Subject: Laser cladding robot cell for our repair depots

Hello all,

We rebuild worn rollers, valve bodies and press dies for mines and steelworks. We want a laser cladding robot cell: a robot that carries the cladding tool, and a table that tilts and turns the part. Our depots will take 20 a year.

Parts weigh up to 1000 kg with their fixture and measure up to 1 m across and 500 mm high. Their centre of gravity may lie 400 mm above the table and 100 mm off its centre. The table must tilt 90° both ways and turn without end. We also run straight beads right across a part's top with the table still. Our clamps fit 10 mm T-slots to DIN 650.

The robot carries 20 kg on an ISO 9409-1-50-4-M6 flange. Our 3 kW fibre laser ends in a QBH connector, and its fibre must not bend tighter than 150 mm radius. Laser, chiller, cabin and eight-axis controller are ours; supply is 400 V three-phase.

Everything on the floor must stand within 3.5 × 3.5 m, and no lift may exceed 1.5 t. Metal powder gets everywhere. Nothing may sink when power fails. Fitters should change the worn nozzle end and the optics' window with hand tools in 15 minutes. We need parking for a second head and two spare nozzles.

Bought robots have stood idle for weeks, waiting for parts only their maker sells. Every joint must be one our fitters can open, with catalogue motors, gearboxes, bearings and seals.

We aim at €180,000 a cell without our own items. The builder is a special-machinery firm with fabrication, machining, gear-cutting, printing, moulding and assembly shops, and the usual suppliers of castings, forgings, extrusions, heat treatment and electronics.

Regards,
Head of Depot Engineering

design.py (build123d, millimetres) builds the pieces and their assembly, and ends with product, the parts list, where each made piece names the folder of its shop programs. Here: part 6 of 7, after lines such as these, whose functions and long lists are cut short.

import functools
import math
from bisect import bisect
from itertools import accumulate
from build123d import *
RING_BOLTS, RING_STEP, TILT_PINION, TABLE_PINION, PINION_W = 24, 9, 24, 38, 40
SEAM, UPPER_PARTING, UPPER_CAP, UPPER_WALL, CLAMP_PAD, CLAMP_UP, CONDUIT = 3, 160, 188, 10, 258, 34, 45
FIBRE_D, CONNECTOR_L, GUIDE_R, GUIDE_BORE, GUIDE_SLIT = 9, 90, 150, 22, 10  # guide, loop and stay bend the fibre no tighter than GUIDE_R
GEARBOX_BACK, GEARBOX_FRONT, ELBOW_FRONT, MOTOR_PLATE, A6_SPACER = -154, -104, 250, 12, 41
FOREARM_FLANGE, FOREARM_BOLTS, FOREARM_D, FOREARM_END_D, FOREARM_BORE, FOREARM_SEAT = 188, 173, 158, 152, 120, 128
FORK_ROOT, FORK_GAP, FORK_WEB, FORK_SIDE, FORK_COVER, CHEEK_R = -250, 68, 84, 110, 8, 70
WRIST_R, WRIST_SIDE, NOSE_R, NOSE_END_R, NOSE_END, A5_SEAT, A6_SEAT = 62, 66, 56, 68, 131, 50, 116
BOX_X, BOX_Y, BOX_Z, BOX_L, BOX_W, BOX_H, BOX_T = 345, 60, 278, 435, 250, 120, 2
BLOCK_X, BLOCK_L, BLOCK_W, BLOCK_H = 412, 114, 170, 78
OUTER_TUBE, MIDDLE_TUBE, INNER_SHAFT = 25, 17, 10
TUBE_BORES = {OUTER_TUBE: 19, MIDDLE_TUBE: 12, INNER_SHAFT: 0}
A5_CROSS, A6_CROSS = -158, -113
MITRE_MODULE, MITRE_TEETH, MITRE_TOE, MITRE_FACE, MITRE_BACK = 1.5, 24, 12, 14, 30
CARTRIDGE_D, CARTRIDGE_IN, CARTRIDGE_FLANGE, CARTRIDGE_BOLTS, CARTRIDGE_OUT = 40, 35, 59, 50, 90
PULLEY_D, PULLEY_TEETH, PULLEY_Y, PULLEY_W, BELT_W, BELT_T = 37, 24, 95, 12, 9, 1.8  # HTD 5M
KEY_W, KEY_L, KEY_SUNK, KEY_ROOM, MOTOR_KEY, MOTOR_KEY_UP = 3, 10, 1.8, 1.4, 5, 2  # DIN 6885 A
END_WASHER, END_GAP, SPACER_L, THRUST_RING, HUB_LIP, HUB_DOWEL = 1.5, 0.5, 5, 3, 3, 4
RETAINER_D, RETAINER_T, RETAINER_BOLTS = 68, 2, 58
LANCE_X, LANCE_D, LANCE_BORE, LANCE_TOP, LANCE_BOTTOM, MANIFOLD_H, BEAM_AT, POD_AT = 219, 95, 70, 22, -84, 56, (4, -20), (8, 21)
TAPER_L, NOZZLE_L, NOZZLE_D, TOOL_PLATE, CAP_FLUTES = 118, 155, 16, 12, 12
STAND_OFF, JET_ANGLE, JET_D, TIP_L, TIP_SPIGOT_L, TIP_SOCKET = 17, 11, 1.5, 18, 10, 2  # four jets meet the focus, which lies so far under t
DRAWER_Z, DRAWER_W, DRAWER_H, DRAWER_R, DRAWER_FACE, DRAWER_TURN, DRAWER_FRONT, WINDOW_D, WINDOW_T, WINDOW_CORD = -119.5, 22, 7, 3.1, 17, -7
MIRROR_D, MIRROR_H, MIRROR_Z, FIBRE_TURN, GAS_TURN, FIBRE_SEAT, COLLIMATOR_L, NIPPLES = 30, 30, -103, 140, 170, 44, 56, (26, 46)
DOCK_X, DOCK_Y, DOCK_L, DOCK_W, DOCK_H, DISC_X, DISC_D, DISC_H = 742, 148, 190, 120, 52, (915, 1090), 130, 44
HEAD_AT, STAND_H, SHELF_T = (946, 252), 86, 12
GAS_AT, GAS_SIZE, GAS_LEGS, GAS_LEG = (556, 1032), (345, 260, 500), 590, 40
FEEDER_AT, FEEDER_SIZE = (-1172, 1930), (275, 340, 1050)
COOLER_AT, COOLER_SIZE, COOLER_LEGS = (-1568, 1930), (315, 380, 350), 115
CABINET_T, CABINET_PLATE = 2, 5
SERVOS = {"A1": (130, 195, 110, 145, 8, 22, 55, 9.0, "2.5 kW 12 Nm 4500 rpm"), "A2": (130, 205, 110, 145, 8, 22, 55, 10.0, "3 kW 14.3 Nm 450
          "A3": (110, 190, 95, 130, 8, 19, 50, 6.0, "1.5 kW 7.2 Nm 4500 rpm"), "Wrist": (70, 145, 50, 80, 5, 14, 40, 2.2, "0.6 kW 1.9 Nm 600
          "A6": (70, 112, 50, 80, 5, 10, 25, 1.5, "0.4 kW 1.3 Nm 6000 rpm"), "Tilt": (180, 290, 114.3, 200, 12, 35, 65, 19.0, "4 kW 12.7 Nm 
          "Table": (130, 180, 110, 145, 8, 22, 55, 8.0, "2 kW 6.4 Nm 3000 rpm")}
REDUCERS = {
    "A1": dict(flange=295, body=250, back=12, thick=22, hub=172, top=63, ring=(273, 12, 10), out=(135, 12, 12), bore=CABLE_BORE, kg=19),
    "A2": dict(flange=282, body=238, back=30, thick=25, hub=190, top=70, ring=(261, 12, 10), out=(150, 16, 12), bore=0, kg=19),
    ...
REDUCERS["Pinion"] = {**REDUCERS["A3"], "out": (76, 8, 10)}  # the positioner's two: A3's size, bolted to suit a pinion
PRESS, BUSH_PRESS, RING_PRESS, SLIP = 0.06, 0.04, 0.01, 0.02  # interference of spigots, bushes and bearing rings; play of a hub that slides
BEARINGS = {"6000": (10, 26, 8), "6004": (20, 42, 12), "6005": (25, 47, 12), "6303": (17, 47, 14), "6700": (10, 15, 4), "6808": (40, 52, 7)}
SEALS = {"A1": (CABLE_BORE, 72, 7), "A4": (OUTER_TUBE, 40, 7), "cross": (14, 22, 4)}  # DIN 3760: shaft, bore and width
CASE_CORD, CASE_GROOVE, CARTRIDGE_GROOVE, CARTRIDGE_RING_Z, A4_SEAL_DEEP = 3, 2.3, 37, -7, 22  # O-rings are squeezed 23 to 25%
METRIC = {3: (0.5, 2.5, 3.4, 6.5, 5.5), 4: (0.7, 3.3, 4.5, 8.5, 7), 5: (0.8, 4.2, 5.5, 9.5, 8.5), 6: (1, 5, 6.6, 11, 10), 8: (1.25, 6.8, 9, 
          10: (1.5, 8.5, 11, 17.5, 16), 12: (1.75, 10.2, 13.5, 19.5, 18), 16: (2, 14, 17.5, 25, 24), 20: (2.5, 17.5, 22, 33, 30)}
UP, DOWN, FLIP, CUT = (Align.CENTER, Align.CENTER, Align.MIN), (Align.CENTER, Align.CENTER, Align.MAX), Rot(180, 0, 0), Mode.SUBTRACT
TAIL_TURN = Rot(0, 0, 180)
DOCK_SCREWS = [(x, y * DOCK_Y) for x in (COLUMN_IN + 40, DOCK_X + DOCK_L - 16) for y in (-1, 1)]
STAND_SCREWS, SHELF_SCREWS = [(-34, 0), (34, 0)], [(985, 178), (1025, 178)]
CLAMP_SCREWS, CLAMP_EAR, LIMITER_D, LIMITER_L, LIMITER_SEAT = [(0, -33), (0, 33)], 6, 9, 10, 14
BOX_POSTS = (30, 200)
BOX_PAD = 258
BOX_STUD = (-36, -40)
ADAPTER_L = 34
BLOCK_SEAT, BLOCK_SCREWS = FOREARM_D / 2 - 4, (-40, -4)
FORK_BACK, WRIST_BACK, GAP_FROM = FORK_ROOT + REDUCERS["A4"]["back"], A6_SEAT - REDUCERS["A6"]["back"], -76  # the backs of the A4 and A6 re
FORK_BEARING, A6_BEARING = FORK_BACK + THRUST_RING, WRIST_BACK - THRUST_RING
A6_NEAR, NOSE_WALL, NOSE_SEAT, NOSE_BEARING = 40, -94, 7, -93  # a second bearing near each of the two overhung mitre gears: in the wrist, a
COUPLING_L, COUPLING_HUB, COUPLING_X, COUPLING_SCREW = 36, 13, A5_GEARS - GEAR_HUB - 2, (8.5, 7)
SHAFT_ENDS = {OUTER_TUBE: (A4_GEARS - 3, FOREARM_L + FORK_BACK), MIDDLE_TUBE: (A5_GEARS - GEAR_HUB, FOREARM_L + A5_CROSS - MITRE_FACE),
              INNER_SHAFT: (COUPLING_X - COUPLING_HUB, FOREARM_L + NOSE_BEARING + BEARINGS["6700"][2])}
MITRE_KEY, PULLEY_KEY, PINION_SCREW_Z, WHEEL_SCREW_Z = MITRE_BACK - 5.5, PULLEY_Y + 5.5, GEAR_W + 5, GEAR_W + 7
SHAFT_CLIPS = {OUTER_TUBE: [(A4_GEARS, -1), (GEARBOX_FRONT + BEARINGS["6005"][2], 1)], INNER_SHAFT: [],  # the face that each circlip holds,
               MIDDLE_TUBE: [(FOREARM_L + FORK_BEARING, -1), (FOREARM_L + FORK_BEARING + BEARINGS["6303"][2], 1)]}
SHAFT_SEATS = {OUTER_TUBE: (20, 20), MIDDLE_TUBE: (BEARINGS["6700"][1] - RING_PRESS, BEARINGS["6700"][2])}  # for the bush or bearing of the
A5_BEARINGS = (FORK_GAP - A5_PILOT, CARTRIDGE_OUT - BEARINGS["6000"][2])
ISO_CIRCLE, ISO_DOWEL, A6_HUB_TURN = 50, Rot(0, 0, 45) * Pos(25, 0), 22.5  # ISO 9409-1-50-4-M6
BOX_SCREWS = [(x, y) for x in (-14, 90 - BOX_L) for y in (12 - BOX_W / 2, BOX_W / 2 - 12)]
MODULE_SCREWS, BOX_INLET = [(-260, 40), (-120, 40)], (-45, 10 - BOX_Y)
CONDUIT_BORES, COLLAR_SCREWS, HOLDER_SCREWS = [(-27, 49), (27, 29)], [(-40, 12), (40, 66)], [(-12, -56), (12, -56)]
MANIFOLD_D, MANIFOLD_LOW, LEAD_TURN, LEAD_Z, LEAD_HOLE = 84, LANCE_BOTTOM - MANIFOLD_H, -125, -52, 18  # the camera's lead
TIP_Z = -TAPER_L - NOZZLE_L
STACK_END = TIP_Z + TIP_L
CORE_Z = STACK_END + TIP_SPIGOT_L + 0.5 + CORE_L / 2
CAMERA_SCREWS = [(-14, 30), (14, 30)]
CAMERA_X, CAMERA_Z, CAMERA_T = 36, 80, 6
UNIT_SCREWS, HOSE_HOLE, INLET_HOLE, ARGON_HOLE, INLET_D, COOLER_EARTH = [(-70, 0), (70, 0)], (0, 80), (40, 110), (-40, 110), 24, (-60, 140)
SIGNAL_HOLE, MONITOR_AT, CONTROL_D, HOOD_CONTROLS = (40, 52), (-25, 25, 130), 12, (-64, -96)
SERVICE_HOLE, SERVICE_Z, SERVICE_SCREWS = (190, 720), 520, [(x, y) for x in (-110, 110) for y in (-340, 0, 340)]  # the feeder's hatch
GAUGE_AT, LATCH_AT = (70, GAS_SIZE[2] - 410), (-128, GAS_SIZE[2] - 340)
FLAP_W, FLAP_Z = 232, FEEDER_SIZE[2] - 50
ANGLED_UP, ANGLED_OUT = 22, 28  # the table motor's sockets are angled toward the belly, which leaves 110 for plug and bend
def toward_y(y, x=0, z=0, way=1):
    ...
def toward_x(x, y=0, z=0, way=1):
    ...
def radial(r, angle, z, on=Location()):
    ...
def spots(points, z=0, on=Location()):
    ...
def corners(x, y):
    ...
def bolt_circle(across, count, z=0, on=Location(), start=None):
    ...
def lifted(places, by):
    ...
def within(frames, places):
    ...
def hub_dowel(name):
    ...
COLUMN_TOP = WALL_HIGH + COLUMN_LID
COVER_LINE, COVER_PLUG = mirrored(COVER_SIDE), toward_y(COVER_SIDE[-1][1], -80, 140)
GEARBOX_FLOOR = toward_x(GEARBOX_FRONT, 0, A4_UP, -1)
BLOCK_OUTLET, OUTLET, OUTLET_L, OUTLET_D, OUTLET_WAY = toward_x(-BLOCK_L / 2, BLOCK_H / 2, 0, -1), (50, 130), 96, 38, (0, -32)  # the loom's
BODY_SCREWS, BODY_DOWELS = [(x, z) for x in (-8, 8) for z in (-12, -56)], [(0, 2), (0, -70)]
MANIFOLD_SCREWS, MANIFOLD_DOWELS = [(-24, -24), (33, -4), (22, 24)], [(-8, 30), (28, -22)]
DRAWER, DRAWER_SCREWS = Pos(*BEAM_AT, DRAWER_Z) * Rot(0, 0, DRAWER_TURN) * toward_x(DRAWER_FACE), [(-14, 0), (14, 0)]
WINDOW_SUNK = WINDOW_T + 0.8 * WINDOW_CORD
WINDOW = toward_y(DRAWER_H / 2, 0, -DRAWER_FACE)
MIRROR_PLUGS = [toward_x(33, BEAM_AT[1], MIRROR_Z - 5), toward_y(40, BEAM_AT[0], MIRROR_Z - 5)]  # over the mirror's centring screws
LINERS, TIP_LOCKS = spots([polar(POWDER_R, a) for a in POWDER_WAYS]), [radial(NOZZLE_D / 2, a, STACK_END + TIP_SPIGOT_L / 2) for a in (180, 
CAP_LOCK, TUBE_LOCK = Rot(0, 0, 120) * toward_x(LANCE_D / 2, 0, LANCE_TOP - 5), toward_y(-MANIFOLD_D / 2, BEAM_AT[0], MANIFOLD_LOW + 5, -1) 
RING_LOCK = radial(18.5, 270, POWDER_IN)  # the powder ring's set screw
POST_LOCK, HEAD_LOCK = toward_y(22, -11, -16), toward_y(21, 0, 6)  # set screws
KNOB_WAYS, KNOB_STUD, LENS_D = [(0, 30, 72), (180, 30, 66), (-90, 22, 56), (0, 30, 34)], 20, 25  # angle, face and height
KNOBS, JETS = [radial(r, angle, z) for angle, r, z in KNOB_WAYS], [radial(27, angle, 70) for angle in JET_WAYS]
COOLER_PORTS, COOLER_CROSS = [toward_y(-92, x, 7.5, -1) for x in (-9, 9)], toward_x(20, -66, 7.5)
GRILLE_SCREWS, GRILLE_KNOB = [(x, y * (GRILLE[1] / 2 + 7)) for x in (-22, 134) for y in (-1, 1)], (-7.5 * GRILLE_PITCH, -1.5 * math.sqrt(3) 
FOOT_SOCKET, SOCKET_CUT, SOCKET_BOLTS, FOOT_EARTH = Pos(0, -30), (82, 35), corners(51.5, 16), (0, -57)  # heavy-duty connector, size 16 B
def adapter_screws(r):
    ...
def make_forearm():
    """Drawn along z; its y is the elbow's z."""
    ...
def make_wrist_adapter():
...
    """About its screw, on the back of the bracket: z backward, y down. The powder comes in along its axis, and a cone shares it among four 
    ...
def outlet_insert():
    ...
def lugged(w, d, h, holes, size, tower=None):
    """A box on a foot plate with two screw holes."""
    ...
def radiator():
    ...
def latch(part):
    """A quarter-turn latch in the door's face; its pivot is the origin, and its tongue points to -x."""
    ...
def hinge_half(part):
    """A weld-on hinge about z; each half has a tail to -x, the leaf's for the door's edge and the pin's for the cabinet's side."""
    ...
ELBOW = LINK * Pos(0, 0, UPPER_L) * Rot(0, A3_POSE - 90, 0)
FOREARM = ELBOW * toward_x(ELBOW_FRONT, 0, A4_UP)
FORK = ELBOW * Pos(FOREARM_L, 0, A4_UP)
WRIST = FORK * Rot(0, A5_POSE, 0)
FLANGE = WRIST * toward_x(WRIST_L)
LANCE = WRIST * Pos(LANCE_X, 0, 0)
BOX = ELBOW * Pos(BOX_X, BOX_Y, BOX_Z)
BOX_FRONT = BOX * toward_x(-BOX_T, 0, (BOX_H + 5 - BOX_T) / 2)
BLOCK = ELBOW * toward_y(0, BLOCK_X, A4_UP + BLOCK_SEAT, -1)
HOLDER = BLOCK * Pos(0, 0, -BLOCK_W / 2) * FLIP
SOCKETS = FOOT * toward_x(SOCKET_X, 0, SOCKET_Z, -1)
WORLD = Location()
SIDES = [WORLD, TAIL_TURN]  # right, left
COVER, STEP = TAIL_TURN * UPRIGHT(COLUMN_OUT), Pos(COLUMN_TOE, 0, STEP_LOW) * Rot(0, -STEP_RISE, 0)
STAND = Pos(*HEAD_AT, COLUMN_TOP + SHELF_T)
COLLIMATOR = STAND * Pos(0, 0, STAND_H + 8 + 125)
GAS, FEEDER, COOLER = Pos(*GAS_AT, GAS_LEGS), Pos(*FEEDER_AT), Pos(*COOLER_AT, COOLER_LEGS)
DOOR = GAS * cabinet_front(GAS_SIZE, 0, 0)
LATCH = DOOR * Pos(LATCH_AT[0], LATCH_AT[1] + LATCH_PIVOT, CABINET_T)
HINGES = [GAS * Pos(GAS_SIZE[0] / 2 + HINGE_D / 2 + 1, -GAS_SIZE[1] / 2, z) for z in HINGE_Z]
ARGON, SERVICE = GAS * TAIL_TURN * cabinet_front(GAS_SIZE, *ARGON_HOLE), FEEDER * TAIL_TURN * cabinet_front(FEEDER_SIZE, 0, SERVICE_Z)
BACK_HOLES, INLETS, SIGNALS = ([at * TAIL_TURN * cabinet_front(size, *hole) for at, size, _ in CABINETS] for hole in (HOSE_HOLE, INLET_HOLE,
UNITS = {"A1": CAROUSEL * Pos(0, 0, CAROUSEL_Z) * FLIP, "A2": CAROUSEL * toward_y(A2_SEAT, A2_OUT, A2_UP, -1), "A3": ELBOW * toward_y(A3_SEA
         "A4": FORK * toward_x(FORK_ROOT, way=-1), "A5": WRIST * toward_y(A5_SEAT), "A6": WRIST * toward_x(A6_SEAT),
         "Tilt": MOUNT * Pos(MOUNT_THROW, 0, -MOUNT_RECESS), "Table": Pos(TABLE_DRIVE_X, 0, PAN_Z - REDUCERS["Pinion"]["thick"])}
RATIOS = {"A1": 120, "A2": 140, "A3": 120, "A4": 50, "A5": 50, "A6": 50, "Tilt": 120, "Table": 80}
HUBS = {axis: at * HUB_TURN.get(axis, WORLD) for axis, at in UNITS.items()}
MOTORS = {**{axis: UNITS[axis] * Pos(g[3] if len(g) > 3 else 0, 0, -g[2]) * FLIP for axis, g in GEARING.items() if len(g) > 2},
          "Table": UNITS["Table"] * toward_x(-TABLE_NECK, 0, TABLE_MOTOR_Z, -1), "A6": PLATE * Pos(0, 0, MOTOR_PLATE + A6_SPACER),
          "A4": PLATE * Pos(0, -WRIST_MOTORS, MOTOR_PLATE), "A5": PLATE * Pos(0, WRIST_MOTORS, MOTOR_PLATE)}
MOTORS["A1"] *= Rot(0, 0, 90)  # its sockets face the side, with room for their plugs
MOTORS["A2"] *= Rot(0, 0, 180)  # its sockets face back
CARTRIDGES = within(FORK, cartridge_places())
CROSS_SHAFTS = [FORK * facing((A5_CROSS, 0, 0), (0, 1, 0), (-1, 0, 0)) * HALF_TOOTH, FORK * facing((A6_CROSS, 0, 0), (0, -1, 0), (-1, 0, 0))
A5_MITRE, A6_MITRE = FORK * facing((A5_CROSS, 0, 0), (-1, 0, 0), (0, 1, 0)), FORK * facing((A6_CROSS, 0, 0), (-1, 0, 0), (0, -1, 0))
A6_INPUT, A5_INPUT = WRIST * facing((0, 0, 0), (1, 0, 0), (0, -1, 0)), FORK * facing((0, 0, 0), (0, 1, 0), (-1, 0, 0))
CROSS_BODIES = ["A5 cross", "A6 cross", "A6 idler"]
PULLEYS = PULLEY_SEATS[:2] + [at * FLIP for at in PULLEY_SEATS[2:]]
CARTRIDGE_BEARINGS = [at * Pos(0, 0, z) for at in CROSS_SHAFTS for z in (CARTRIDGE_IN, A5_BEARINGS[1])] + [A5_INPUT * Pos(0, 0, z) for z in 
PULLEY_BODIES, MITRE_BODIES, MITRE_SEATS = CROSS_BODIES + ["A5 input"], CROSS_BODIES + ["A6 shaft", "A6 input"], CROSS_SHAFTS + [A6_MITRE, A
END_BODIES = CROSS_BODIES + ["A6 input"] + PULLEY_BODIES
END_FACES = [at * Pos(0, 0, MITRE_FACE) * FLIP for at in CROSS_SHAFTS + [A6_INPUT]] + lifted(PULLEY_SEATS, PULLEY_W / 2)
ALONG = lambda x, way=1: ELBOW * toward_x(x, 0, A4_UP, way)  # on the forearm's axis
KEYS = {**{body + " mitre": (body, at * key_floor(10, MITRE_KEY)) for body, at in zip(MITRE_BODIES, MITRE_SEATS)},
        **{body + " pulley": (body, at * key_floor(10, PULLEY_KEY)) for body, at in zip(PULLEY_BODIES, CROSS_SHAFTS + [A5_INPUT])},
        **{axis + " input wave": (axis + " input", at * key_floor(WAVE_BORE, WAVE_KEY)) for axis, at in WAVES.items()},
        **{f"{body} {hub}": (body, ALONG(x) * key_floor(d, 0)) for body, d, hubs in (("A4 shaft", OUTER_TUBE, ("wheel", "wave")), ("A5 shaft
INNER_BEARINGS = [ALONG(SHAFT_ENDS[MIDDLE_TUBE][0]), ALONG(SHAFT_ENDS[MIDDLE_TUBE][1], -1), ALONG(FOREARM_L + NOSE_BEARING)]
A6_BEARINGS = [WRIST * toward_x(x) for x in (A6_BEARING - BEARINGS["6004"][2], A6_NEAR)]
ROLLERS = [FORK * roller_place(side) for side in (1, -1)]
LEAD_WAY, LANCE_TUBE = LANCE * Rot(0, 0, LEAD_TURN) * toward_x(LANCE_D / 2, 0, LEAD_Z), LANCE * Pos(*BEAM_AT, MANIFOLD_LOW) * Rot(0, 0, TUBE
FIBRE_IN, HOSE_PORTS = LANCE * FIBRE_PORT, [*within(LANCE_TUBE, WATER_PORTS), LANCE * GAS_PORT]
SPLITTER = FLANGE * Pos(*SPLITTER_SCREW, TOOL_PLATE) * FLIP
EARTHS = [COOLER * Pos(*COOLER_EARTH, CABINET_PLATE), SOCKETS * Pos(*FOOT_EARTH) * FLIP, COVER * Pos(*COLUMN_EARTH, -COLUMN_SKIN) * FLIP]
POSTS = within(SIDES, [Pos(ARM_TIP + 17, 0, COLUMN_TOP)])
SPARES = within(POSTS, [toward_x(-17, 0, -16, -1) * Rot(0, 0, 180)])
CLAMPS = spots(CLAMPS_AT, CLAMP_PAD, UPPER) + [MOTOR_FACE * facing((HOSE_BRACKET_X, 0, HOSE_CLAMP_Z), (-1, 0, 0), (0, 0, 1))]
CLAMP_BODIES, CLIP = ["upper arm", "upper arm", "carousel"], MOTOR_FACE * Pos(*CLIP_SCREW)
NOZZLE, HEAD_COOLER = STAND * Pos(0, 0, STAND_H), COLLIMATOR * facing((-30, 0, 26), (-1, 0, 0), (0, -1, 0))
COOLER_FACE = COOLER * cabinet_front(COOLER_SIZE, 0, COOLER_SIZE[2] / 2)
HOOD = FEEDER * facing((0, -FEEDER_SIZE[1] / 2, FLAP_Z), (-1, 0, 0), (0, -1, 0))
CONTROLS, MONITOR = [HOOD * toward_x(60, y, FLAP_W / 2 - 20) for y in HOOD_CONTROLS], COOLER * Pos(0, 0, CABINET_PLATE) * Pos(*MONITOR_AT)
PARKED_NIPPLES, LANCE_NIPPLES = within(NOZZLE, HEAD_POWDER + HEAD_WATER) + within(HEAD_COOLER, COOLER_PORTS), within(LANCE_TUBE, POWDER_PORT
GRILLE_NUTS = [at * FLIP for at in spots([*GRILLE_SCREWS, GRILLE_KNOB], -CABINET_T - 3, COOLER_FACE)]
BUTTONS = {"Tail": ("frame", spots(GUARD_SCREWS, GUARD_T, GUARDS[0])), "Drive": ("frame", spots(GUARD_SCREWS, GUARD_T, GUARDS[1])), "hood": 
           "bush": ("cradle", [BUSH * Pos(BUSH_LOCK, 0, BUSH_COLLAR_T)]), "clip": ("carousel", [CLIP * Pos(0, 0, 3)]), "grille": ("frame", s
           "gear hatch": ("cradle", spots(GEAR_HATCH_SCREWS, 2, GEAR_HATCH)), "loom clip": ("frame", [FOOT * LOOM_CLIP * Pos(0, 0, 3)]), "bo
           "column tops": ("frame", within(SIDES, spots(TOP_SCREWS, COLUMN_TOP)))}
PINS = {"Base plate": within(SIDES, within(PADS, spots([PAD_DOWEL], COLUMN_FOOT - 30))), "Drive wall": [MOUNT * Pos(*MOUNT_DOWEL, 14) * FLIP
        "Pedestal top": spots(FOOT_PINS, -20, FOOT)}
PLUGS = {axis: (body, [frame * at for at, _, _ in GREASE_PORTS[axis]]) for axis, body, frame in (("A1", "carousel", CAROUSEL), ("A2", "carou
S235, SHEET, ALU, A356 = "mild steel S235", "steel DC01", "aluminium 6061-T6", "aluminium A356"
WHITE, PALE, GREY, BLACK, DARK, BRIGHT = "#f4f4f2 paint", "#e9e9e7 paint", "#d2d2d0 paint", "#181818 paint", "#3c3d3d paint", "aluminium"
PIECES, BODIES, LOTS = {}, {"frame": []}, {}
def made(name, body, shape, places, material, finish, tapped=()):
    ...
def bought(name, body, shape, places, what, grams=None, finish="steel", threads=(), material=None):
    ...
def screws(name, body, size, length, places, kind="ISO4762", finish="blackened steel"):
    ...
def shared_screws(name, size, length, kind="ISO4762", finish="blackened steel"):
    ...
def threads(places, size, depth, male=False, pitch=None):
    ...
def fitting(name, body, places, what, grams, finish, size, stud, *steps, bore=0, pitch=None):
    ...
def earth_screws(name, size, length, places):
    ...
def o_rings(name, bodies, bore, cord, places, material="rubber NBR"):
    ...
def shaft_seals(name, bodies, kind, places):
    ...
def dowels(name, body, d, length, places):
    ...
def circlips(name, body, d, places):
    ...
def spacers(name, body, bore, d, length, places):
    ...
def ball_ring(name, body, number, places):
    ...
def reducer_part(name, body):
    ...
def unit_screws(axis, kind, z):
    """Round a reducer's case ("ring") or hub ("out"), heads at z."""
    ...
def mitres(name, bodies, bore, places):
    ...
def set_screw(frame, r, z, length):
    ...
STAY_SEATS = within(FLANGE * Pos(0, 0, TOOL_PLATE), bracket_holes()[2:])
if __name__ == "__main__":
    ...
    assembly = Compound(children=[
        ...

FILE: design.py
        *made("A4 shaft", "A4 shaft", make_a4_shaft(), ALONG(SHAFT_ENDS[OUTER_TUBE][0]), "alloy steel 42CrMo4", "steel"),  # A4 shaft
        *made("A5 shaft", "A5 shaft", make_a5_shaft(), ALONG(SHAFT_ENDS[MIDDLE_TUBE][0]), "alloy steel 42CrMo4", "steel"),  # A5 shaft
        *made("A6 shaft", "A6 shaft", make_a6_shaft(), ALONG(SHAFT_ENDS[INNER_SHAFT][0]) * Rot(0, 0, 180), "alloy steel 42CrMo4", "steel"),  # A6 shaft
        *circlips("A4 circlip", "A4 shaft", OUTER_TUBE, [ALONG(*at) for at in SHAFT_CLIPS[OUTER_TUBE]]),  # A4 circlip
        *circlips("A5 circlip", "A5 shaft", MIDDLE_TUBE, [ALONG(*at) for at in SHAFT_CLIPS[MIDDLE_TUBE]]),  # A5 circlip
        *ball_ring("A4 shaft bearing outer", "forearm", "6005", ALONG(GEARBOX_FRONT)),  # A4 shaft bearing outer
        *ball_ring("A4 shaft bearing inner", "A4 shaft", "6005", ALONG(GEARBOX_FRONT)),  # A4 shaft bearing inner
        *made("Bearing retainer", "forearm", make_bearing_retainer(), ELBOW * GEARBOX_FLOOR, SHEET, "steel"),  # Bearing retainer
        *shaft_seals("A4 shaft seal", "forearm", "A4", ALONG(GEARBOX_FRONT + A4_SEAL_DEEP, -1)),  # A4 shaft seal
        *bought("Outer shaft bush", "A4 shaft", bush(MIDDLE_TUBE, SHAFT_SEATS[OUTER_TUBE][0] + BUSH_PRESS, SHAFT_SEATS[OUTER_TUBE][1]), ALONG(SHAFT_ENDS[OUTER_TUBE][0]), "sintered bronze bush 17 x 20 x 20", 12, "bronze"),  # Outer shaft bush
        *ball_ring("A6 shaft bearing outer", ["A5 shaft", "A5 shaft", "fork"], "6700", INNER_BEARINGS),  # A6 shaft bearing outer
        *ball_ring("A6 shaft bearing inner", "A6 shaft", "6700", INNER_BEARINGS),  # A6 shaft bearing inner
        *spacers("A6 mitre spacer", "A6 shaft", INNER_SHAFT, 12, A6_CROSS - MITRE_BACK - A5_CROSS + MITRE_FACE, ALONG(SHAFT_ENDS[MIDDLE_TUBE][1])),  # A6 mitre spacer
        *spacers("Coupling spacer", "A6 shaft", INNER_SHAFT, 12, SHAFT_ENDS[MIDDLE_TUBE][0] - COUPLING_X, ALONG(SHAFT_ENDS[MIDDLE_TUBE][0], -1)),  # Coupling spacer

        *bought("Outer middle bush", "A4 shaft", bush(MIDDLE_TUBE, TUBE_BORES[OUTER_TUBE] - 0.06, 20), ALONG(sum(SHAFT_ENDS[OUTER_TUBE]) / 2), "wrapped bronze bush 17 x 19 x 20, PTFE-lined", 8, "bronze"),  # Outer middle bush
        *bought("Inner middle bush", "A5 shaft", bush(INNER_SHAFT, TUBE_BORES[MIDDLE_TUBE] - 0.06, 15), [ALONG(sum(SHAFT_ENDS[MIDDLE_TUBE]) / 2 + side * 135, side) for side in (-1, 1)], "wrapped bronze bush 10 x 12 x 15, PTFE-lined", 4, "bronze"),  # Inner middle bush
        *made("Forearm", "forearm", make_forearm(), FOREARM, ALU, WHITE),  # Forearm
        *screws("Forearm screw", "forearm", 8, 30, bolt_circle(FOREARM_BOLTS, 8, 16, FOREARM), finish="zinc steel"),  # Forearm screw
        *made("Wrist adapter", "forearm", make_wrist_adapter(), FOREARM, ALU, BRIGHT),  # Wrist adapter
        *screws("Adapter screw", "forearm", 8, 20, within(FOREARM, adapter_screws(FOREARM_END_D / 2 - 3)), "ISO7380", "zinc steel"),  # Adapter screw
        *reducer_part("A4 reducer case", "fork"),  # A4 reducer case
        *reducer_part("A4 reducer bearing", "fork"),  # A4 reducer bearing
        *reducer_part("A4 reducer seal", "fork"),  # A4 reducer seal
        *reducer_part("A4 reducer hub", "forearm"),  # A4 reducer hub
        *reducer_part("A4 reducer input", "A4 shaft"),  # A4 reducer input
        *screws("A4 hub screw", "forearm", 6, 25, unit_screws("A4", "out", REDUCERS["A4"]["top"] + ADAPTER_L - 20)),  # A4 hub screw
        *dowels("Small dowel", ["forearm", "flange", "fork", "flange", "flange"], HUB_DOWEL, 10, [HUBS[axis] * hub_dowel(axis) * Pos(0, 0, REDUCERS[axis]["top"] - 5) for axis in ("A4", "A6", "A5")] + spots(MANIFOLD_DOWELS, LANCE_BOTTOM - 5, LANCE)),  # Small dowel
        *made("Fork", "fork", make_fork(), FORK, A356, WHITE),  # Fork
        *ball_ring("A5 shaft bearing outer", "fork", "6303", FORK * toward_x(FORK_BEARING)),  # A5 shaft bearing outer
        *ball_ring("A5 shaft bearing inner", "A5 shaft", "6303", FORK * toward_x(FORK_BEARING)),  # A5 shaft bearing inner
        *made("A5 thrust ring", "fork", make_a5_thrust_ring(), FORK * toward_x(FORK_BACK), "steel C45", "steel"),  # A5 thrust ring
        *spacers("A5 mitre spacer", "A5 shaft", MIDDLE_TUBE, 21, 20, A5_MITRE * Pos(0, 0, MITRE_BACK)),  # A5 mitre spacer
        *mitres("Large bore mitre gear", "A5 shaft", MIDDLE_TUBE, A5_MITRE),  # Large bore mitre gear
        *mitres("Mitre gear", MITRE_BODIES, 10, MITRE_SEATS),  # Mitre gear
        *screws("Mitre set screw", MITRE_BODIES + ["A5 shaft"], 4, 4, [set_screw(at, d / 2 + KEY_W - KEY_SUNK, MITRE_KEY, 4) for at, d in zip(MITRE_SEATS + [A5_MITRE], [10] * 5 + [MIDDLE_TUBE])], "ISO4026"),  # Mitre set screw
        *made("Cartridge", "fork", make_cartridge(), CARTRIDGES, "steel C45", "steel"),  # Cartridge
        *screws("Cartridge screw", "fork", 4, 14, within(CARTRIDGES, bolt_circle(CARTRIDGE_BOLTS, 4, CARTRIDGE_OUT - FORK_WEB))),  # Cartridge screw
        *made("Cross shaft", CROSS_BODIES, make_cross_shaft(), CROSS_SHAFTS, "steel C45", "steel"),  # Cross shaft
        *shaft_seals("Cross shaft seal", "fork", "cross", [at * Pos(0, 0, BEARINGS["6000"][2] + 1 + SEALS["cross"][2]) * FLIP for at in CARTRIDGE_BEARINGS[::2]]),  # Cross shaft seal
        *o_rings("Cartridge ring", "fork", CARTRIDGE_GROOVE, 2, lifted(CARTRIDGES + [FORK * toward_y(FORK_WEB)], CARTRIDGE_RING_Z)),  # Cartridge ring
        *ball_ring("Cross shaft bearing outer", "fork", "6000", CARTRIDGE_BEARINGS),  # Cross shaft bearing outer
        *ball_ring("Cross shaft bearing inner", [body for body in PULLEY_BODIES for _ in range(2)], "6000", CARTRIDGE_BEARINGS),  # Cross shaft bearing inner
        *spacers("Hub spacer", CROSS_BODIES + PULLEY_BODIES + ["A5 input"] * 2, 10, 14, SPACER_L, lifted(CROSS_SHAFTS, MITRE_BACK) + lifted(CROSS_SHAFTS + [A5_INPUT], CARTRIDGE_OUT) + [A5_INPUT * Pos(0, 0, A5_BEARINGS[1] - k * SPACER_L) for k in (2, 1)]),  # Hub spacer
        *bought("End washer", END_BODIES, sleeve(4.3, 14, END_WASHER), END_FACES, "shaft end washer 4.3 x 14 x 1.5", 1.6, "blackened steel"),  # End washer
        *screws("End screw", END_BODIES + ["forearm"] * 3, 4, 10, lifted(END_FACES, END_WASHER) + bolt_circle(RETAINER_BOLTS, 3, RETAINER_T, ELBOW * GEARBOX_FLOOR)),  # End screw
        *bought("Pulley", PULLEY_BODIES, pulley(), PULLEYS, "timing pulley HTD 5M, 24 teeth, one flange, bore 10 with keyway", 30, "aluminium"),  # Pulley
        *bought("Belt eccentric", "fork", belt_roller("eccentric"), ROLLERS, "eccentric belt tension roller 26 x 11 on ball bearings", 35),  # Belt eccentric
        *bought("Belt roller", ["A5 roller", "A6 roller"], belt_roller("roller"), ROLLERS, "eccentric belt tension roller 26 x 11 on ball bearings", 20),  # Belt roller
        *bought("A5 belt", "fork", belt(1), FORK * toward_y(PULLEY_Y + 1.5), "timing belt HTD 440-5M-9", 16, "black rubber", material="rubber CR"),  # A5 belt
        *bought("A6 belt", "fork", belt(-1), FORK * toward_y(-PULLEY_Y - 1.5, way=-1), "timing belt HTD 350-5M-9", 13, "black rubber", material="rubber CR"),  # A6 belt
        *made("A5 cover", "fork", make_a5_cover(), FORK * toward_y(FORK_SIDE), ALU, WHITE),  # A5 cover
        *made("A6 cover", "fork", make_a6_cover(), FORK * toward_y(-FORK_SIDE, way=-1), ALU, WHITE),  # A6 cover
        *made("Wrist housing", "wrist", make_wrist_housing(), WRIST, A356, WHITE),  # Wrist housing
        *reducer_part("A5 reducer case", "wrist"),  # A5 reducer case
        *reducer_part("A5 reducer bearing", "wrist"),  # A5 reducer bearing
        *reducer_part("A5 reducer seal", "wrist"),  # A5 reducer seal
        *reducer_part("A5 reducer hub", "fork"),  # A5 reducer hub
        *reducer_part("A5 reducer input", "A5 input"),  # A5 reducer input
        *made("A5 cartridge", "fork", make_a5_cartridge(), FORK * toward_y(FORK_WEB), "steel C45", "steel"),  # A5 cartridge
        *made("A5 input", "A5 input", make_a5_input(), A5_INPUT, "steel C45", "steel"),  # A5 input
        *ball_ring("Wrist bearing outer", "wrist", "6808", WRIST * toward_y(BEARINGS["6808"][2] - WRIST_SIDE, way=-1)),  # Wrist bearing outer
        *ball_ring("Wrist bearing inner", "fork", "6808", WRIST * toward_y(BEARINGS["6808"][2] - WRIST_SIDE, way=-1)),  # Wrist bearing inner
        *made("A6 input", "A6 input", make_a6_input(), A6_INPUT, "steel C45", "steel"),  # A6 input
        *ball_ring("A6 input bearing outer", "wrist", "6004", A6_BEARINGS),  # A6 input bearing outer
        *ball_ring("A6 input bearing inner", "A6 input", "6004", A6_BEARINGS),  # A6 input bearing inner
        *circlips("A6 circlip", "A6 input", BEARINGS["6004"][0], [WRIST * toward_x(A6_BEARING), WRIST * toward_x(A6_NEAR, way=-1)]),  # A6 circlip
        *spacers("A6 bearing spacer", "wrist", 36, 41.9, A6_BEARING - A6_NEAR - 2 * BEARINGS["6004"][2], WRIST * toward_x(A6_NEAR + BEARINGS["6004"][2])),  # A6 bearing spacer
        *made("A6 thrust ring", "wrist", make_a6_thrust_ring(), WRIST * toward_x(A6_BEARING), "steel C45", "steel"),  # A6 thrust ring
        *reducer_part("A6 reducer case", "wrist"),  # A6 reducer case
        *reducer_part("A6 reducer bearing", "wrist"),  # A6 reducer bearing
        *reducer_part("A6 reducer seal", "wrist"),  # A6 reducer seal
        *reducer_part("A6 reducer hub", "flange"),  # A6 reducer hub
        *reducer_part("A6 reducer input", "A6 input"),  # A6 reducer input
        *screws("A6 case screw", "wrist", 4, 16, unit_screws("A6", "ring", 10)),  # A6 case screw
        *made("Tool flange", "flange", make_tool_flange(), FLANGE, "steel C45", "blackened steel"),  # Tool flange
        *dowels("Flange dowel", "flange", 6, 14, FLANGE * ISO_DOWEL * Pos(0, 0, -7)),  # Flange dowel
        *made("Tool plate", "flange", make_tool_plate(), FLANGE, ALU, BLACK),  # Tool plate
        *screws("Tool plate screw", "flange", 6, 16, bolt_circle(ISO_CIRCLE, 4, TOOL_PLATE - 6.5, FLANGE, 0)),  # Tool plate screw
        *made("Lance bracket", "flange", make_lance_bracket(), FLANGE * Pos(0, 0, TOOL_PLATE), ALU, BRIGHT),  # Lance bracket
        *made("Lance body", "flange", make_lance_body(), LANCE, ALU, BLACK),  # Lance body
        *screws("Lance body screw", "flange", 6, 14, [at * FLIP for at in spots(BODY_SCREWS, TOOL_PLATE + 6.5, FLANGE)]),  # Lance body screw
        *bought("Lance optics", "flange", mirror_cell(), LANCE * Pos(*BEAM_AT, LANCE_BOTTOM), "dichroic turning mirror in a sealed centring cell, 3 kW", 52, "aluminium"),  # Lance optics
        *bought("Lance collimator", "flange", collimator(), FIBRE_IN, "water-cooled collimating and focusing unit 40/350 with QBH socket, 3 kW, M20 x 1", 170, "aluminium", threads([WORLD], 20, 12, True, 1) + threads([Pos(0, 0, COLLIMATOR_L)], 16, 13)),  # Lance collimator
        *made("Lance cap", "flange", make_lance_cap(), LANCE * Pos(0, 0, LANCE_TOP), ALU, BRIGHT),  # Lance cap
        *screws("Cap set screw", "flange", 4, 12, LANCE * CAP_LOCK * Pos(0, 0, -0.55), "ISO4026"),  # Cap set screw
        *bought("Lance grommet", "flange", turned((14, -8), (LEAD_HOLE + 0.6, -8), (LEAD_HOLE + 0.6, 0), (22, 0), (22, 2), (14, 2)), LEAD_WAY, "push-in cable bush 18", 2, "black rubber", material="rubber EPDM"),  # Lance grommet
        *made("Lance manifold", "flange", make_lance_manifold(), LANCE, ALU, BRIGHT),  # Lance manifold
        *made("Window drawer", "flange", make_window_drawer(), LANCE * DRAWER, ALU, BRIGHT),  # Window drawer
        *bought("Protective window", "flange", turned((0, 0), (WINDOW_D, 0), (WINDOW_D, WINDOW_T), (0, WINDOW_T)), LANCE * DRAWER * WINDOW * Pos(0, 0, -WINDOW_SUNK), "protective window 18 x 2, coated fused silica", 1.1, "clear", material="glass"),  # Protective window
        *o_rings("Window ring", "flange", WINDOW_D - 2 * WINDOW_CORD, WINDOW_CORD, LANCE * DRAWER * WINDOW * Pos(0, 0, WINDOW_T + WINDOW_CORD / 2 - WINDOW_SUNK), "rubber FKM"),  # Window ring
        *fitting("Drawer screw", "flange", spots(DRAWER_SCREWS, DRAWER_FRONT[2], LANCE * DRAWER), "knurled thumb screw M3 x 10", 2, "steel", 3, 10, (6, 2), (8, 6)),  # Drawer screw
        *bought("Powder splitter", "flange", splitter(), SPLITTER, "powder splitter, one to four, with hardened cone", 45, "aluminium"),  # Powder splitter
        *made("Fibre stay", "flange", make_fibre_stay(), LANCE, "PA12", "white plastic"),  # Fibre stay
        *screws("Manifold screw", "flange", 5, 60, [LANCE * Pos(x, y, MANIFOLD_LOW + 6) * FLIP for x, y in MANIFOLD_SCREWS]),  # Manifold screw
        *fitting("Lance fitting", "flange", HOSE_PORTS, "stainless hose fitting M6 with union nut for 6 mm, with thread sealant", 8, "steel", 6, 6, (10, 6), (9, 18), bore=3),  # Lance fitting
        *fitting("Lance plug", "flange", within(LANCE, MIRROR_PLUGS), "stainless screw plug M10", 18, "steel", 10, 9, (16, 16)),  # Lance plug
        *fitting("Melt pool camera", "flange", LANCE * Pos(*BEAM_AT, LANCE_BOTTOM + 16), "coaxial melt pool camera with pyrometer, 24 V", 140, "aluminium", 20, 14, (28, 76)),  # Melt pool camera
        *fitting("Height sensor", "flange", LANCE * Pos(*POD_AT, MANIFOLD_LOW) * FLIP, "laser distance sensor 200 to 300 mm, 24 V", 140, "steel", 10, 10, (38, 46)),  # Height sensor
        *made("Beam tube", "flange", make_beam_tube(), LANCE_TUBE, "copper", "copper"),  # Beam tube
        *made("Lance tube", "flange", make_lance_tube(), LANCE_TUBE, "stainless steel 304", "steel"),  # Lance tube
        *screws("Tube set screw", "flange", 4, 8, [LANCE * TUBE_LOCK * Pos(0, 0, -2.48), LANCE_TUBE * RING_LOCK * Pos(0, 0, -0.58)], "ISO4026"),  # Tube set screw
        *made("Nozzle core", "flange", make_nozzle_core(), LANCE_TUBE * Pos(0, 0, CORE_Z), "copper", "copper"),  # Nozzle core
        *made("Nozzle jacket", "flange", make_nozzle_jacket(), LANCE_TUBE, "stainless steel 304", "steel"),  # Nozzle jacket
        *made("Lance nozzle", "flange", make_lance_nozzle(), LANCE_TUBE * Pos(0, 0, TIP_Z), "copper", "copper"),  # Lance nozzle
        *screws("Tip set screw", "flange", 3, 3, within(LANCE_TUBE, lifted(TIP_LOCKS, -0.69)), "ISO4026", "steel"),  # Tip set screw
        *made("Powder liner", "flange", make_powder_liner(), within(LANCE_TUBE, lifted(LINERS, STACK_END - TIP_SOCKET)), "stainless steel 304", "steel"),  # Powder liner
        *made("Powder ring", "flange", make_powder_ring(), LANCE_TUBE, "tool steel O1", "steel"),  # Powder ring
        *made("Box post", "forearm", make_box_post(), [ELBOW * Pos(x, 0, BOX_PAD) for x in BOX_POSTS], ALU, BRIGHT),  # Box post
        *made("Box floor", "forearm", make_box_floor(), BOX, "aluminium 5052-H32", DARK),  # Box floor
        *made("Box wall", "forearm", make_box_wall(), BOX * Pos(0, 0, 5), "aluminium 5052-H32", DARK),  # Box wall
        *made("Box wall right", "forearm", make_box_wall_right(), BOX * Pos(0, 0, 5), "aluminium 5052-H32", DARK),  # Box wall right
        *made("Box front", "forearm", make_box_front(), BOX_FRONT, "aluminium 5052-H32", "#0e0e0e paint"),  # Box front
        *bought("Valve terminal", "forearm", lugged(110, 80, 70, MODULE_SCREWS, 5), BOX * Pos(-190, 40, 5), "fieldbus valve terminal 24 V, 4 valves for gas and water", 900, "grey plastic"),  # Valve terminal
        *bought("Box spacer", "forearm", hexagon(8, BOX_H - 5 - BOX_T, 5, (5, 5)), spots(BOX_SCREWS, 5, BOX), "hexagon spacer M5, male and female", 14, "aluminium", threads([WORLD], 5, 5, True) + threads([Pos(0, 0, BOX_H - 5 - BOX_T)], 5, 14)),  # Box spacer
        *made("Box lid", "forearm", make_box_lid(), BOX * Pos(0, 0, BOX_H - BOX_T), "aluminium 5052-H32", DARK),  # Box lid
        *made("Conduit block", "forearm", make_conduit_block(), BLOCK, ALU, BRIGHT),  # Conduit block
        *bought("Blanking plug", ["forearm", "forearm", "frame"], turned((0, -5), (METRIC[8][3] + 0.4, -5), (METRIC[8][3] + 0.4, 0), (18, 0), (17, 1.2), (0, 1.2)), [BLOCK * toward_y(BLOCK_H, x) for x in BLOCK_SCREWS] + [COVER * COVER_PLUG], "push-in blanking plug 14.5", 1, "#b4b4b4 plastic", material="rubber EPDM"),  # Blanking plug
        *made("Conduit collar", "forearm", make_conduit_collar(), BLOCK * Pos(0, 0, BLOCK_W / 2), ALU, BRIGHT),  # Conduit collar
        *made("Hose holder", "forearm", make_hose_holder(), BLOCK, "PA12", "black plastic"),  # Hose holder
        *bought("Holder limiter", ["forearm"] * 2 + ["flange"] * 2, limiter(LIMITER_L), spots(HOLDER_SCREWS, 0, HOLDER) + STAY_SEATS, "flanged compression limiter M6 x 10", 3, "zinc steel"),  # Holder limiter
        *bought("Block grommet", "forearm", outlet_insert(), BLOCK * BLOCK_OUTLET, "slit cable entry insert 130 x 50 with one way of 38", 60, "black rubber", material="rubber EPDM"),  # Block grommet
        *bought("Box grommet", "forearm", grommet(41, 5), BOX * Pos(*BOX_INLET, 5), "cable grommet 41 for a 5 mm wall", 12, "black rubber", material="rubber EPDM"),  # Box grommet
        *made("Dock", "frame", make_dock(), within(SIDES, [Pos(DOCK_X, side * DOCK_Y, COLUMN_TOP) for side in (-1, 1)]), S235, BLACK),  # Dock
        *screws("Dock screw", "frame", 8, 20, within(SIDES, spots(DOCK_SCREWS, COLUMN_TOP + 4))),  # Dock screw
        *made("Dock arm", "frame", make_dock_arm(), within(SIDES, [Pos(0, 0, COLUMN_TOP)]), S235, BLACK),  # Dock arm
        *made("Nozzle magazine", "frame", make_nozzle_magazine(), within(SIDES, spots([(x, 0) for x in DISC_X], COLUMN_TOP + 12)), ALU, BLACK),  # Nozzle magazine
        *screws("Magazine screw", "frame", 10, 50, within(SIDES, spots([(x, 0) for x in DISC_X], COLUMN_TOP + DISC_H - 11))),  # Magazine screw
        *made("Dock post", "frame", make_dock_post(), POSTS, ALU, BRIGHT),  # Dock post
        *made("Spare nozzle", "frame", make_spare_nozzle(), SPARES, "brass C360", "chrome"),  # Spare nozzle
        *screws("Post set screw", "frame", 5, 10, within(POSTS, [POST_LOCK * Pos(0, 0, -0.025)]), "ISO4026"),  # Post set screw
        *fitting("Jet fitting", "frame", within(SPARES, JETS), "powder jet fitting M8", 20, "copper", 8, 9, (13, 8), (9, 34), (14, 48), bore=3),  # Jet fitting
        *made("Head shelf", "frame", make_head_shelf(), Pos(0, 0, COLUMN_TOP), S235, BLACK),  # Head shelf
        *made("Head stand", "frame", make_head_stand(), STAND, ALU, "#4a4a4a paint"),  # Head stand
        *screws("Stand screw", "frame", 8, 60, spots(STAND_SCREWS, 50, STAND)),  # Stand screw
        *made("Head nozzle", "frame", make_head_nozzle(), NOZZLE, "copper", "copper"),  # Head nozzle
        *fitting("Head fitting", ["frame"] * len(PARKED_NIPPLES) + ["flange"] * len(LANCE_NIPPLES), PARKED_NIPPLES + LANCE_NIPPLES, "hose nipple M5 for 4 mm, with thread sealant", 2, "steel", 5, 5, (7, 3), (5.5, 12), bore=2.5),  # Head fitting
        *made("Head tube", "frame", make_head_tube(), STAND * Pos(0, 0, STAND_H + 8), ALU, BRIGHT),  # Head tube
        *screws("Head set screw", "frame", 5, 8, [STAND * Pos(0, 0, STAND_H + 8) * HEAD_LOCK * Pos(0, 0, -1.025), HEAD_COOLER * COOLER_CROSS * Pos(0, 0, 1)], "ISO4026"),  # Head set screw
        *made("Head collimator", "frame", make_head_collimator(), COLLIMATOR, ALU, BRIGHT),  # Head collimator
        *bought("Head optics", "frame", turned((0, 16), (LENS_D - 0.04, 16), (LENS_D - 0.04, 88), (16, 88), (16, 75), (0, 75)), COLLIMATOR, "collimating and focusing cell 50/250 with protective window and QBH socket, 3 kW", 70, "aluminium", threads([Pos(0, 0, 88)], 16, 13)),  # Head optics
        *fitting("Head knob", "frame", [radial(LENS_D / 2 - 0.02 + KNOB_STUD, angle, z, COLLIMATOR) for angle, _, z in KNOB_WAYS], "knurled clamp screw M6 x 20", 25, "steel", 6, KNOB_STUD, (12, 3), (24, 14)),  # Head knob
        *fitting("Fibre connector", ["frame", "flange"], [COLLIMATOR * Pos(0, 0, 88), FIBRE_IN * Pos(0, 0, COLLIMATOR_L)], "QBH fibre connector with interlock contacts", 300, "steel", 16, 12, (32, 30), (26, 38), (18, CONNECTOR_L)),  # Fibre connector
        *made("Head cooler", "frame", make_head_cooler(), HEAD_COOLER, "copper", "copper"),  # Head cooler
        *made("Camera bracket", "frame", make_camera_bracket(), STAND * Pos(45, 0, 0), S235, WHITE),  # Camera bracket
        *screws("Camera bracket screw", "frame", 5, 14, spots(CAMERA_SCREWS, CAMERA_T, STAND * toward_x(45))),  # Camera bracket screw
        *fitting("Head camera", "frame", STAND * Pos(45 + CAMERA_X, 0, CAMERA_Z), "process camera 24 V", 120, "black plastic", 8, 15, (22, 14), (33, 86)),  # Head camera
        *bought("Camera nut", "frame", hexagon(13, 6.8, 8), STAND * Pos(45 + CAMERA_X, 0, CAMERA_Z - CAMERA_T) * FLIP, "ISO4032 M8", finish="zinc steel"),  # Camera nut
        *made("Gas floor", "frame", make_gas_floor(), GAS, S235, PALE),  # Gas floor
        *made("Gas front", "frame", make_gas_front(), GAS, SHEET, PALE),  # Gas front

        *made("Gas back", "frame", make_gas_back(), GAS * TAIL_TURN, SHEET, PALE),  # Gas back
        *made("Gas frame", "frame", make_gas_frame(), GAS * Pos(0, 0, GAS_SIZE[2] - CABINET_T - CABINET_PLATE), S235, PALE),  # Gas frame
        *made("Gas lid", "frame", make_gas_lid(), GAS * Pos(0, 0, GAS_SIZE[2] - CABINET_T), SHEET, WHITE),  # Gas lid
        *made("Gas sole", "frame", make_gas_sole(), Pos(*GAS_AT), S235, PALE),  # Gas sole
        *made("Gas leg", "frame", make_gas_leg(), spots(corners((GAS_SIZE[0] - GAS_LEG) / 2 - 3, (GAS_SIZE[1] - GAS_LEG) / 2 - 3), CABINET_PLATE, Pos(*GAS_AT)), S235, PALE),  # Gas leg
        *made("Gas door", "gas door", make_gas_door(), DOOR, SHEET, PALE),  # Gas door
        *bought("Hinge pin", "frame", hinge_half("pin"), HINGES, "weld-on lift-off hinge 50 x 10", 20, PALE, material=S235),  # Hinge pin
        *bought("Hinge leaf", "gas door", hinge_half("leaf"), HINGES, "weld-on lift-off hinge 50 x 10", 14, PALE, material=S235),  # Hinge leaf
        *bought("Argon inlet", "frame", inlet(), ARGON, "bulkhead hose coupling for argon, 10 bar, with mounting clip", 40, "brass"),  # Argon inlet
        *bought("Gas regulator", "frame", lugged(110, 90, 180, UNIT_SCREWS, 5), GAS * Pos(0, 0, CABINET_PLATE), "argon regulator with two mass flow controllers, 0 to 10 V, pressure switch and solenoid valve, 6 bar, 24 V", 2400, "aluminium"),  # Gas regulator
        *bought("Gauge bezel", "gas door", turned((40, -32), (80, -32), (80, 0), (94, 0), (94, 8), (82, 10), (80, 4), (63, 4), (63, 2), (66, 2), (66, -30), (40, -30)), DOOR * Pos(*GAUGE_AT, CABINET_T), "panel pressure gauge 0 to 10 bar with mounting clip", 180, "black plastic"),  # Gauge bezel
        *bought("Gauge dial", "gas door", gauge_dial(), DOOR * Pos(*GAUGE_AT, CABINET_T), "panel pressure gauge 0 to 10 bar with mounting clip", 120, "#c8c8c8 paint"),  # Gauge dial
        *bought("Latch housing", "gas door", latch("housing"), LATCH, "quarter-turn latch with detent and mounting clip", 90, "#6a6a6a paint"),  # Latch housing
        *bought("Latch handle", "gas latch", latch("handle"), LATCH, "quarter-turn latch with detent and mounting clip", 35, "#6a6a6a paint", threads([Pos(0, 0, -16.8) * FLIP], 5, 12)),  # Latch handle
        *bought("Door tongue", "gas latch", latch("tongue"), LATCH, "cranked latch cam for an 8 mm square", 18, "zinc steel"),  # Door tongue
        *screws("Tongue screw", "gas latch", 5, 8, LATCH * Pos(0, 0, -17.1) * FLIP, finish="zinc steel"),  # Tongue screw
        *made("Feeder floor", "frame", make_feeder_floor(), FEEDER, S235, PALE),  # Feeder floor
        *made("Feeder front", "frame", make_feeder_front(), FEEDER, SHEET, PALE),  # Feeder front
        *made("Feeder back", "frame", make_feeder_back(), FEEDER * TAIL_TURN, SHEET, PALE),  # Feeder back
        *made("Feeder frame", "frame", make_feeder_frame(), FEEDER * Pos(0, 0, FEEDER_SIZE[2] - CABINET_T - CABINET_PLATE), S235, PALE),  # Feeder frame
        *made("Feeder lid", "frame", make_feeder_lid(), FEEDER * Pos(0, 0, FEEDER_SIZE[2] - CABINET_T), SHEET, WHITE),  # Feeder lid
        *bought("Powder feeder", "frame", lugged(110, 150, 260, UNIT_SCREWS, 5, [(0, 260), (110, 260), (110, 320), (40, 320), (110, 420), (110, 640), (118, 640), (118, 680), (0, 680)]), FEEDER * Pos(0, 0, CABINET_PLATE), "disc powder feeder 1.5 L, 4 to 200 g/min, with 0 to 10 V set point and powder sensor, 24 V", 9000, "aluminium"),  # Powder feeder
        *bought("Hatch nut", "frame", turned((5, -0.9), (6.4, -0.9), (6.4, 0), (8.7, 0), (8.7, 2), (5, 2)), [at * FLIP for at in spots(SERVICE_SCREWS, -CABINET_T, SERVICE)], "CLINCH M5", finish="zinc steel"),  # Hatch nut
        *made("Feeder hatch", "frame", make_feeder_hatch(), SERVICE, SHEET, PALE),  # Feeder hatch
        *made("Feeder hood", "frame", make_feeder_hood(), HOOD, SHEET, WHITE),  # Feeder hood
        *made("Feeder hood side", "frame", make_feeder_hood_side(), lifted([HOOD], FLAP_W / 2) + lifted([HOOD], -FLAP_W / 2 - CABINET_T), SHEET, WHITE),  # Feeder hood side
        *made("Feeder bar", "frame", make_feeder_bar(), FEEDER * cabinet_front(FEEDER_SIZE, 0, FLAP_Z - 150), S235, DARK),  # Feeder bar
        *made("Feeder ledge", "frame", make_feeder_ledge(), HOOD * Pos(0, -335) * FLIP, S235, WHITE),  # Feeder ledge
        *made("Cooler floor", "frame", make_cooler_floor(), COOLER, S235, PALE),  # Cooler floor
        *made("Cooler front", "frame", make_cooler_front(), COOLER, SHEET, PALE),  # Cooler front
        *made("Cooler back", "frame", make_cooler_back(), COOLER * TAIL_TURN, SHEET, PALE),  # Cooler back
        *made("Cooler frame", "frame", make_cooler_frame(), COOLER * Pos(0, 0, COOLER_SIZE[2] - CABINET_T - CABINET_PLATE), S235, PALE),  # Cooler frame
        *made("Cooler lid", "frame", make_cooler_lid(), COOLER * Pos(0, 0, COOLER_SIZE[2] - CABINET_T), SHEET, WHITE),  # Cooler lid
        *made("Cooler grille", "frame", make_cooler_grille(), COOLER_FACE * Pos(0, 0, -CABINET_T - 1.5), SHEET, PALE),  # Cooler grille
        *made("Cooler shroud", "frame", make_cooler_shroud(), COOLER_FACE * Pos(0, 0, -CABINET_T - 3), SHEET, "#a8a8a8 paint"),  # Cooler shroud
        *bought("Nut M6", ["forearm"] + ["frame"] * len(GRILLE_NUTS), hexagon(10, 5.2, 6), [BOX_FRONT * Pos(*BOX_STUD) * FLIP, *GRILLE_NUTS], "ISO4032 M6", finish="zinc steel"),  # Nut M6
        *fitting("Cooler knob", "frame", COOLER_FACE * Pos(*GRILLE_KNOB, -CABINET_T), "pull knob 38, M6 stud", 35, "black plastic", 6, 10, (14, 6), (38, 36)),  # Cooler knob
        *made("Cooler leg", "frame", make_cooler_leg(), spots(corners(COOLER_SIZE[0] / 2 - 28, COOLER_SIZE[1] / 2 - 28), -COOLER_LEGS, COOLER), S235, PALE),  # Cooler leg
        *bought("Cabinet grommet", "frame", grommet(32, CABINET_T), BACK_HOLES, "cable grommet 32 for a 2 mm wall", 6, "black rubber", material="rubber EPDM"),  # Cabinet grommet
        *bought("Mains inlet", "frame", inlet(27), INLETS[0], "locking mains inlet with earth, fuse and mounting clip, 230 V 6 A", 30, "black plastic"),  # Mains inlet
        *bought("Cabinet inlet", "frame", inlet(12), INLETS[1:], "M12 power inlet, L-coded, with fuse and mounting clip, 24 V 6 A", 25, "black plastic"),  # Cabinet inlet
        *bought("Water cooler", "frame", radiator(), COOLER * Pos(0, 0, CABINET_PLATE), "radiator with fan, pump and tank, 230 V 120 W, 4 L/min, bypass at 5 bar", 7000, "black plastic", threads([Pos(*MONITOR_AT)], 12, 14)),  # Water cooler
        *fitting("Flow switch", "frame", MONITOR, "flow and temperature switch for the return line, 1 to 10 L/min, two channels, 24 V", 260, "steel", 12, 12, (36, 60), (14, 72), bore=7),  # Flow switch
        *bought("Signal socket", "frame", inlet(16), SIGNALS, "M12 signal socket, A-coded, 12 poles, with mounting clip", 25, "zinc steel"),  # Signal socket
        *bought("Feeder button", "frame", lit_button(), CONTROLS, "lit push button 12, 24 V, with mounting clip", 8, "black plastic"),  # Feeder button
        *earth_screws("Cooler earth screw", 5, 5, EARTHS[0]),  # Cooler earth screw
        *earth_screws("Earth screw", 6, 8, EARTHS[1:]),  # Earth screw
        *shared_screws("Socket screw M12x55", 12, 55),  # Socket screw M12x55
        *shared_screws("Socket screw M12x40", 12, 40, finish="zinc steel"),  # Socket screw M12x40
        *shared_screws("Socket screw M10x45", 10, 45),  # Socket screw M10x45
        *shared_screws("Socket screw M10x40", 10, 40),  # Socket screw M10x40
        *shared_screws("Socket screw M8x35", 8, 35),  # Socket screw M8x35
        *shared_screws("Socket screw M8x25", 8, 25),  # Socket screw M8x25
        *shared_screws("Socket screw M6x20", 6, 20),  # Socket screw M6x20
        *screws("A5 hub screw", "fork", 5, 30, unit_screws("A5", "out", CARTRIDGE_OUT - A5_SEAT)),  # A5 hub screw
        *shared_screws("Socket screw M5x25", 5, 25),  # Socket screw M5x25
        *shared_screws("Socket screw M5x20", 5, 20),  # Socket screw M5x20
        *shared_screws("Socket screw M5x10", 5, 10),  # Socket screw M5x10
        *shared_screws("Socket screw M4x12", 4, 12, finish="zinc steel"),  # Socket screw M4x12
        *shared_screws("Button screw M5x12", 5, 12, "ISO7380"),  # Button screw M5x12
        *shared_screws("Button screw M5x8", 5, 8, "ISO7380", "zinc steel"),  # Button screw M5x8
        *shared_screws("Set screw M6x12", 6, 12, "ISO4026"),  # Set screw M6x12
        *shared_screws("Set screw M5x6", 5, 6, "ISO4026"),  # Set screw M5x6
    ])

    X, Y, Z = Vector(1, 0, 0), Vector(0, 1, 0), Vector(0, 0, 1)

    def of(name, *index):
        return [LOTS[name][k][0] for k in index or range(len(LOTS[name]))]

    def way(frame, direction):
        return list((frame * Pos(direction)).position - frame.position)

    def join(how, first, second):
        """Shares the first copies out evenly among the second."""
        first, second = (of(v) if isinstance(v, str) else v for v in (first, second))
        return [[a, second[k * len(second) // len(first)], how] for k, a in enumerate(first)]

    def put(copies, direction=Z, frame=WORLD, travel=300):
        return [{"put": [copies] if isinstance(copies, str) and copies[0] == "@" else of(copies) if isinstance(copies, str) else copies, "from": way(frame, direction), "travel": travel}]

    def fit(name, *index, travel=90, back=False):
        """Each copy comes in along its own axis; those that lie alike in one step."""
        steps = {}
        for copy, at in [LOTS[name][k] for k in index] or LOTS[name]:
            direction = way(at, -Z if back else Z)
            steps.setdefault(tuple(round(v, 3) + 0.0 for v in direction), {"put": [], "from": direction, "travel": travel})["put"].append(copy)
        return list(steps.values())

    def group(name, first, *steps):
        return [{"group": name, "steps": [{"put": first}] + [s for some in steps for s in some]}]

    def named(start, *index):
        return [copy for name in LOTS if name.startswith(start) for copy in of(name, *index)]

    def plugs(axis):
        return some("Grease plug", PLUGS[axis][1], travel=25)

    def sealed_unit(axis, ring):
        return group(axis + " reducer", named(axis + " reducer"), put([ring], -Z, UNITS[axis], 60)) + put(f"@{axis} reducer", Z, UNITS[axis], 200) + plugs(axis)

    def unit(axis, direction=Z, travel=200):
        return put(named(axis + " reducer"), direction, UNITS[axis], travel)

    def motor_parts(axis):
        return [c for c in named(axis + " motor") if "screw" not in c]

    def motor(axis):
        return put(motor_parts(axis), Z, MOTORS[axis], 120) + fit(axis + " motor screw", travel=60)

    def column(k, end):
        side, faces = SIDES[k], (of("Column face", k), of("Column face mirrored", k))
        return group(end + " column", of("Column sole", k), put(end + " wall"), put(end + " back"), fit("Earth screw", 1) * k, put(of("Toe plate", k)), put(("Step plate", "Drive step plate")[k], -X, side), put(faces[0], Y, side), put(faces[1], -Y, side),
                     put(of("Column top", k)), put(of("Column pad", *range(4 * k, 4 * k + 4)), -Z), put(of("Column handle", k), -Y),
                     group(end + " guard", of("Ring guard", k), fit("Guard band", k), fit("Guard seal") * k), put(f"@{end} guard", -X, side), buttons(end),
                     put(named(end + " ring"), -X, side), fit("Tilt ring screw", *range(RING_BOLTS * k, RING_BOLTS * (k + 1))), (fit("Pinion hood") + buttons("hood")) * k, fit("Grease block", k), fit("Zero pin", 2 * k, 2 * k + 1))

    def some(name, places, **words):
        """The copies of a piece that stand at these places."""
        return fit(name, *[k for k, (_, at) in enumerate(LOTS[name]) if any(at is place for place in places)], **words)

    def buttons(where):
        return some("Button screw", BUTTONS[where][1], travel=30)

    def pins(host):
        return some("Large dowel", PINS[host], travel=35)

    def by_the_window(name, lift):
        """From the middle of the pan, through its rim."""
        return [{"put": of(name), "path": [[0, 0, lift], [-260, 0, 0], [0, 0, 200]]}]

    def keys(*names):
        return fit("Key", *[list(KEYS).index(name) for name in names], travel=12)

    def end_screw(*index):
        return fit("End washer", *index, travel=20) + fit("End screw", *index, travel=20)

    def mitre(k):
        return keys(MITRE_BODIES[k] + " mitre") + fit("Mitre gear", k, back=True, travel=60) + fit("Mitre set screw", k, travel=30)

    def cartridge(k):
        at, name = CROSS_SHAFTS[k], f"cartridge {k + 1}"
        return group(name, of("Cartridge", k), fit("Cross shaft seal", k, travel=30), fit("Cartridge ring", k, back=True, travel=50), put(named("Cross shaft bearing", 2 * k), -Z, at, 40), put(of("Cross shaft", k), Z, at, 100), put(named("Cross shaft bearing", 2 * k + 1), Z, at, 40),
                     fit("Hub spacer", k, back=True), mitre(k), end_screw(k), fit("Hub spacer", 3 + k), keys(CROSS_BODIES[k] + " pulley"), *[fit("Pulley", k, travel=30), end_screw(4 + k)] * (k < 2)
                     ) + put("@" + name, Z, at, 130) + fit("Cartridge screw", *range(4 * k, 4 * k + 4))

    def cabinet(name, *steps, inside):
        return (group(name, of(name + " floor"), put(name + " front", -Y), *steps, put(name + " back", Y), put(name + " frame"), put(inside, travel=1200), fit(name + " unit screw", travel=1200))
                + put("@" + name))

    def lid(name):
        return put(name + " lid") + fit(name + " lid screw")

    def hinge(name, on, moves, frame, axis, span=None):
        return {"name": name, "type": "hinge", "on": on, "moves": moves, "at": list(frame.position), "axis": way(frame, axis), **({"range": span} if span else {})}

    def spinner(body, on, frame, axis=Z):
        return hinge(body + " turn", on, body, frame, axis)

    def couple(body, drive, first, second, ratio=None, **words):
        return {"follows": body + " turn", "drive": drive, "between": [first, second], **({"ratio": ratio} if ratio else {}), **words}

    def geared(axis, body, drive):
        """On A4 and A5 the hub stands still, and the case is the output."""
        part, ratio = ("case", RATIOS[axis] + 1) if axis in ("A4", "A5") else ("hub", -RATIOS[axis])
        return couple(body, drive, axis + " reducer input-1", f"{axis} reducer {part}-1", ratio, unit=True)

    def drive(joint, axis, rated, peak, speed, **words):
        return {"joint": joint, "by": [axis + " motor stator-1", axis + " motor rotor-1"], "rated": rated, "peak": peak, "speed": speed, "brake": True, **words}

    def on(body, frame, *points):
        """Points of a cable; three more numbers fix its direction there."""
        return [(body, (frame * Pos(*q[:3])).position, q[3:] and Vector(way(frame, Vector(*q[3:])))) for q in points]

    def cable(d, *runs, finish="black rubber"):
        points = [q for run in runs for q in run]
        ways = [w or (b[1] - q).normalized() + (q - a[1]).normalized() if a is not here and b is not here else w or b[1] - a[1]
                for a, here, b in zip(points[:1] + points, points, points[1:] + points[-1:]) for _, q, w in [here]]
        return {"d": d, "finish": finish, "through": [[body, list(q), list(w.normalized())] for (body, q, _), w in zip(points, ways)]}

    def plug(axis, body, encoder):
        """The last stretch into a motor's power or encoder socket."""
        square, length = SERVOS["Wrist" if axis in ("A4", "A5") else axis][:2]
        z = (length if encoder else round(0.6 * length)) - square / 7 - 4
        if axis == "Table":
            return on(body, MOTORS[axis], *[(square / 2 + ANGLED_UP, ANGLED_OUT + out, z, 0, -1, 0) for out in (62, 0)])
        return on(body, MOTORS[axis], (square / 2 + 44, 0, z, -1, 0, 0), (square / 2 + 14, 0, z, -1, 0, 0))

    def through(k):
        return on(CLAMP_BODIES[k], CLAMPS[k], (-26, 0, CLAMP_UP, 1, 0, 0), (26, 0, CLAMP_UP, 1, 0, 0))

    def at_the_socket(x):
        return on("frame", SOCKETS * FOOT_SOCKET, (x, 0, -2, 0, 0, -1), (x, 0, -30, 0, 0, -1))
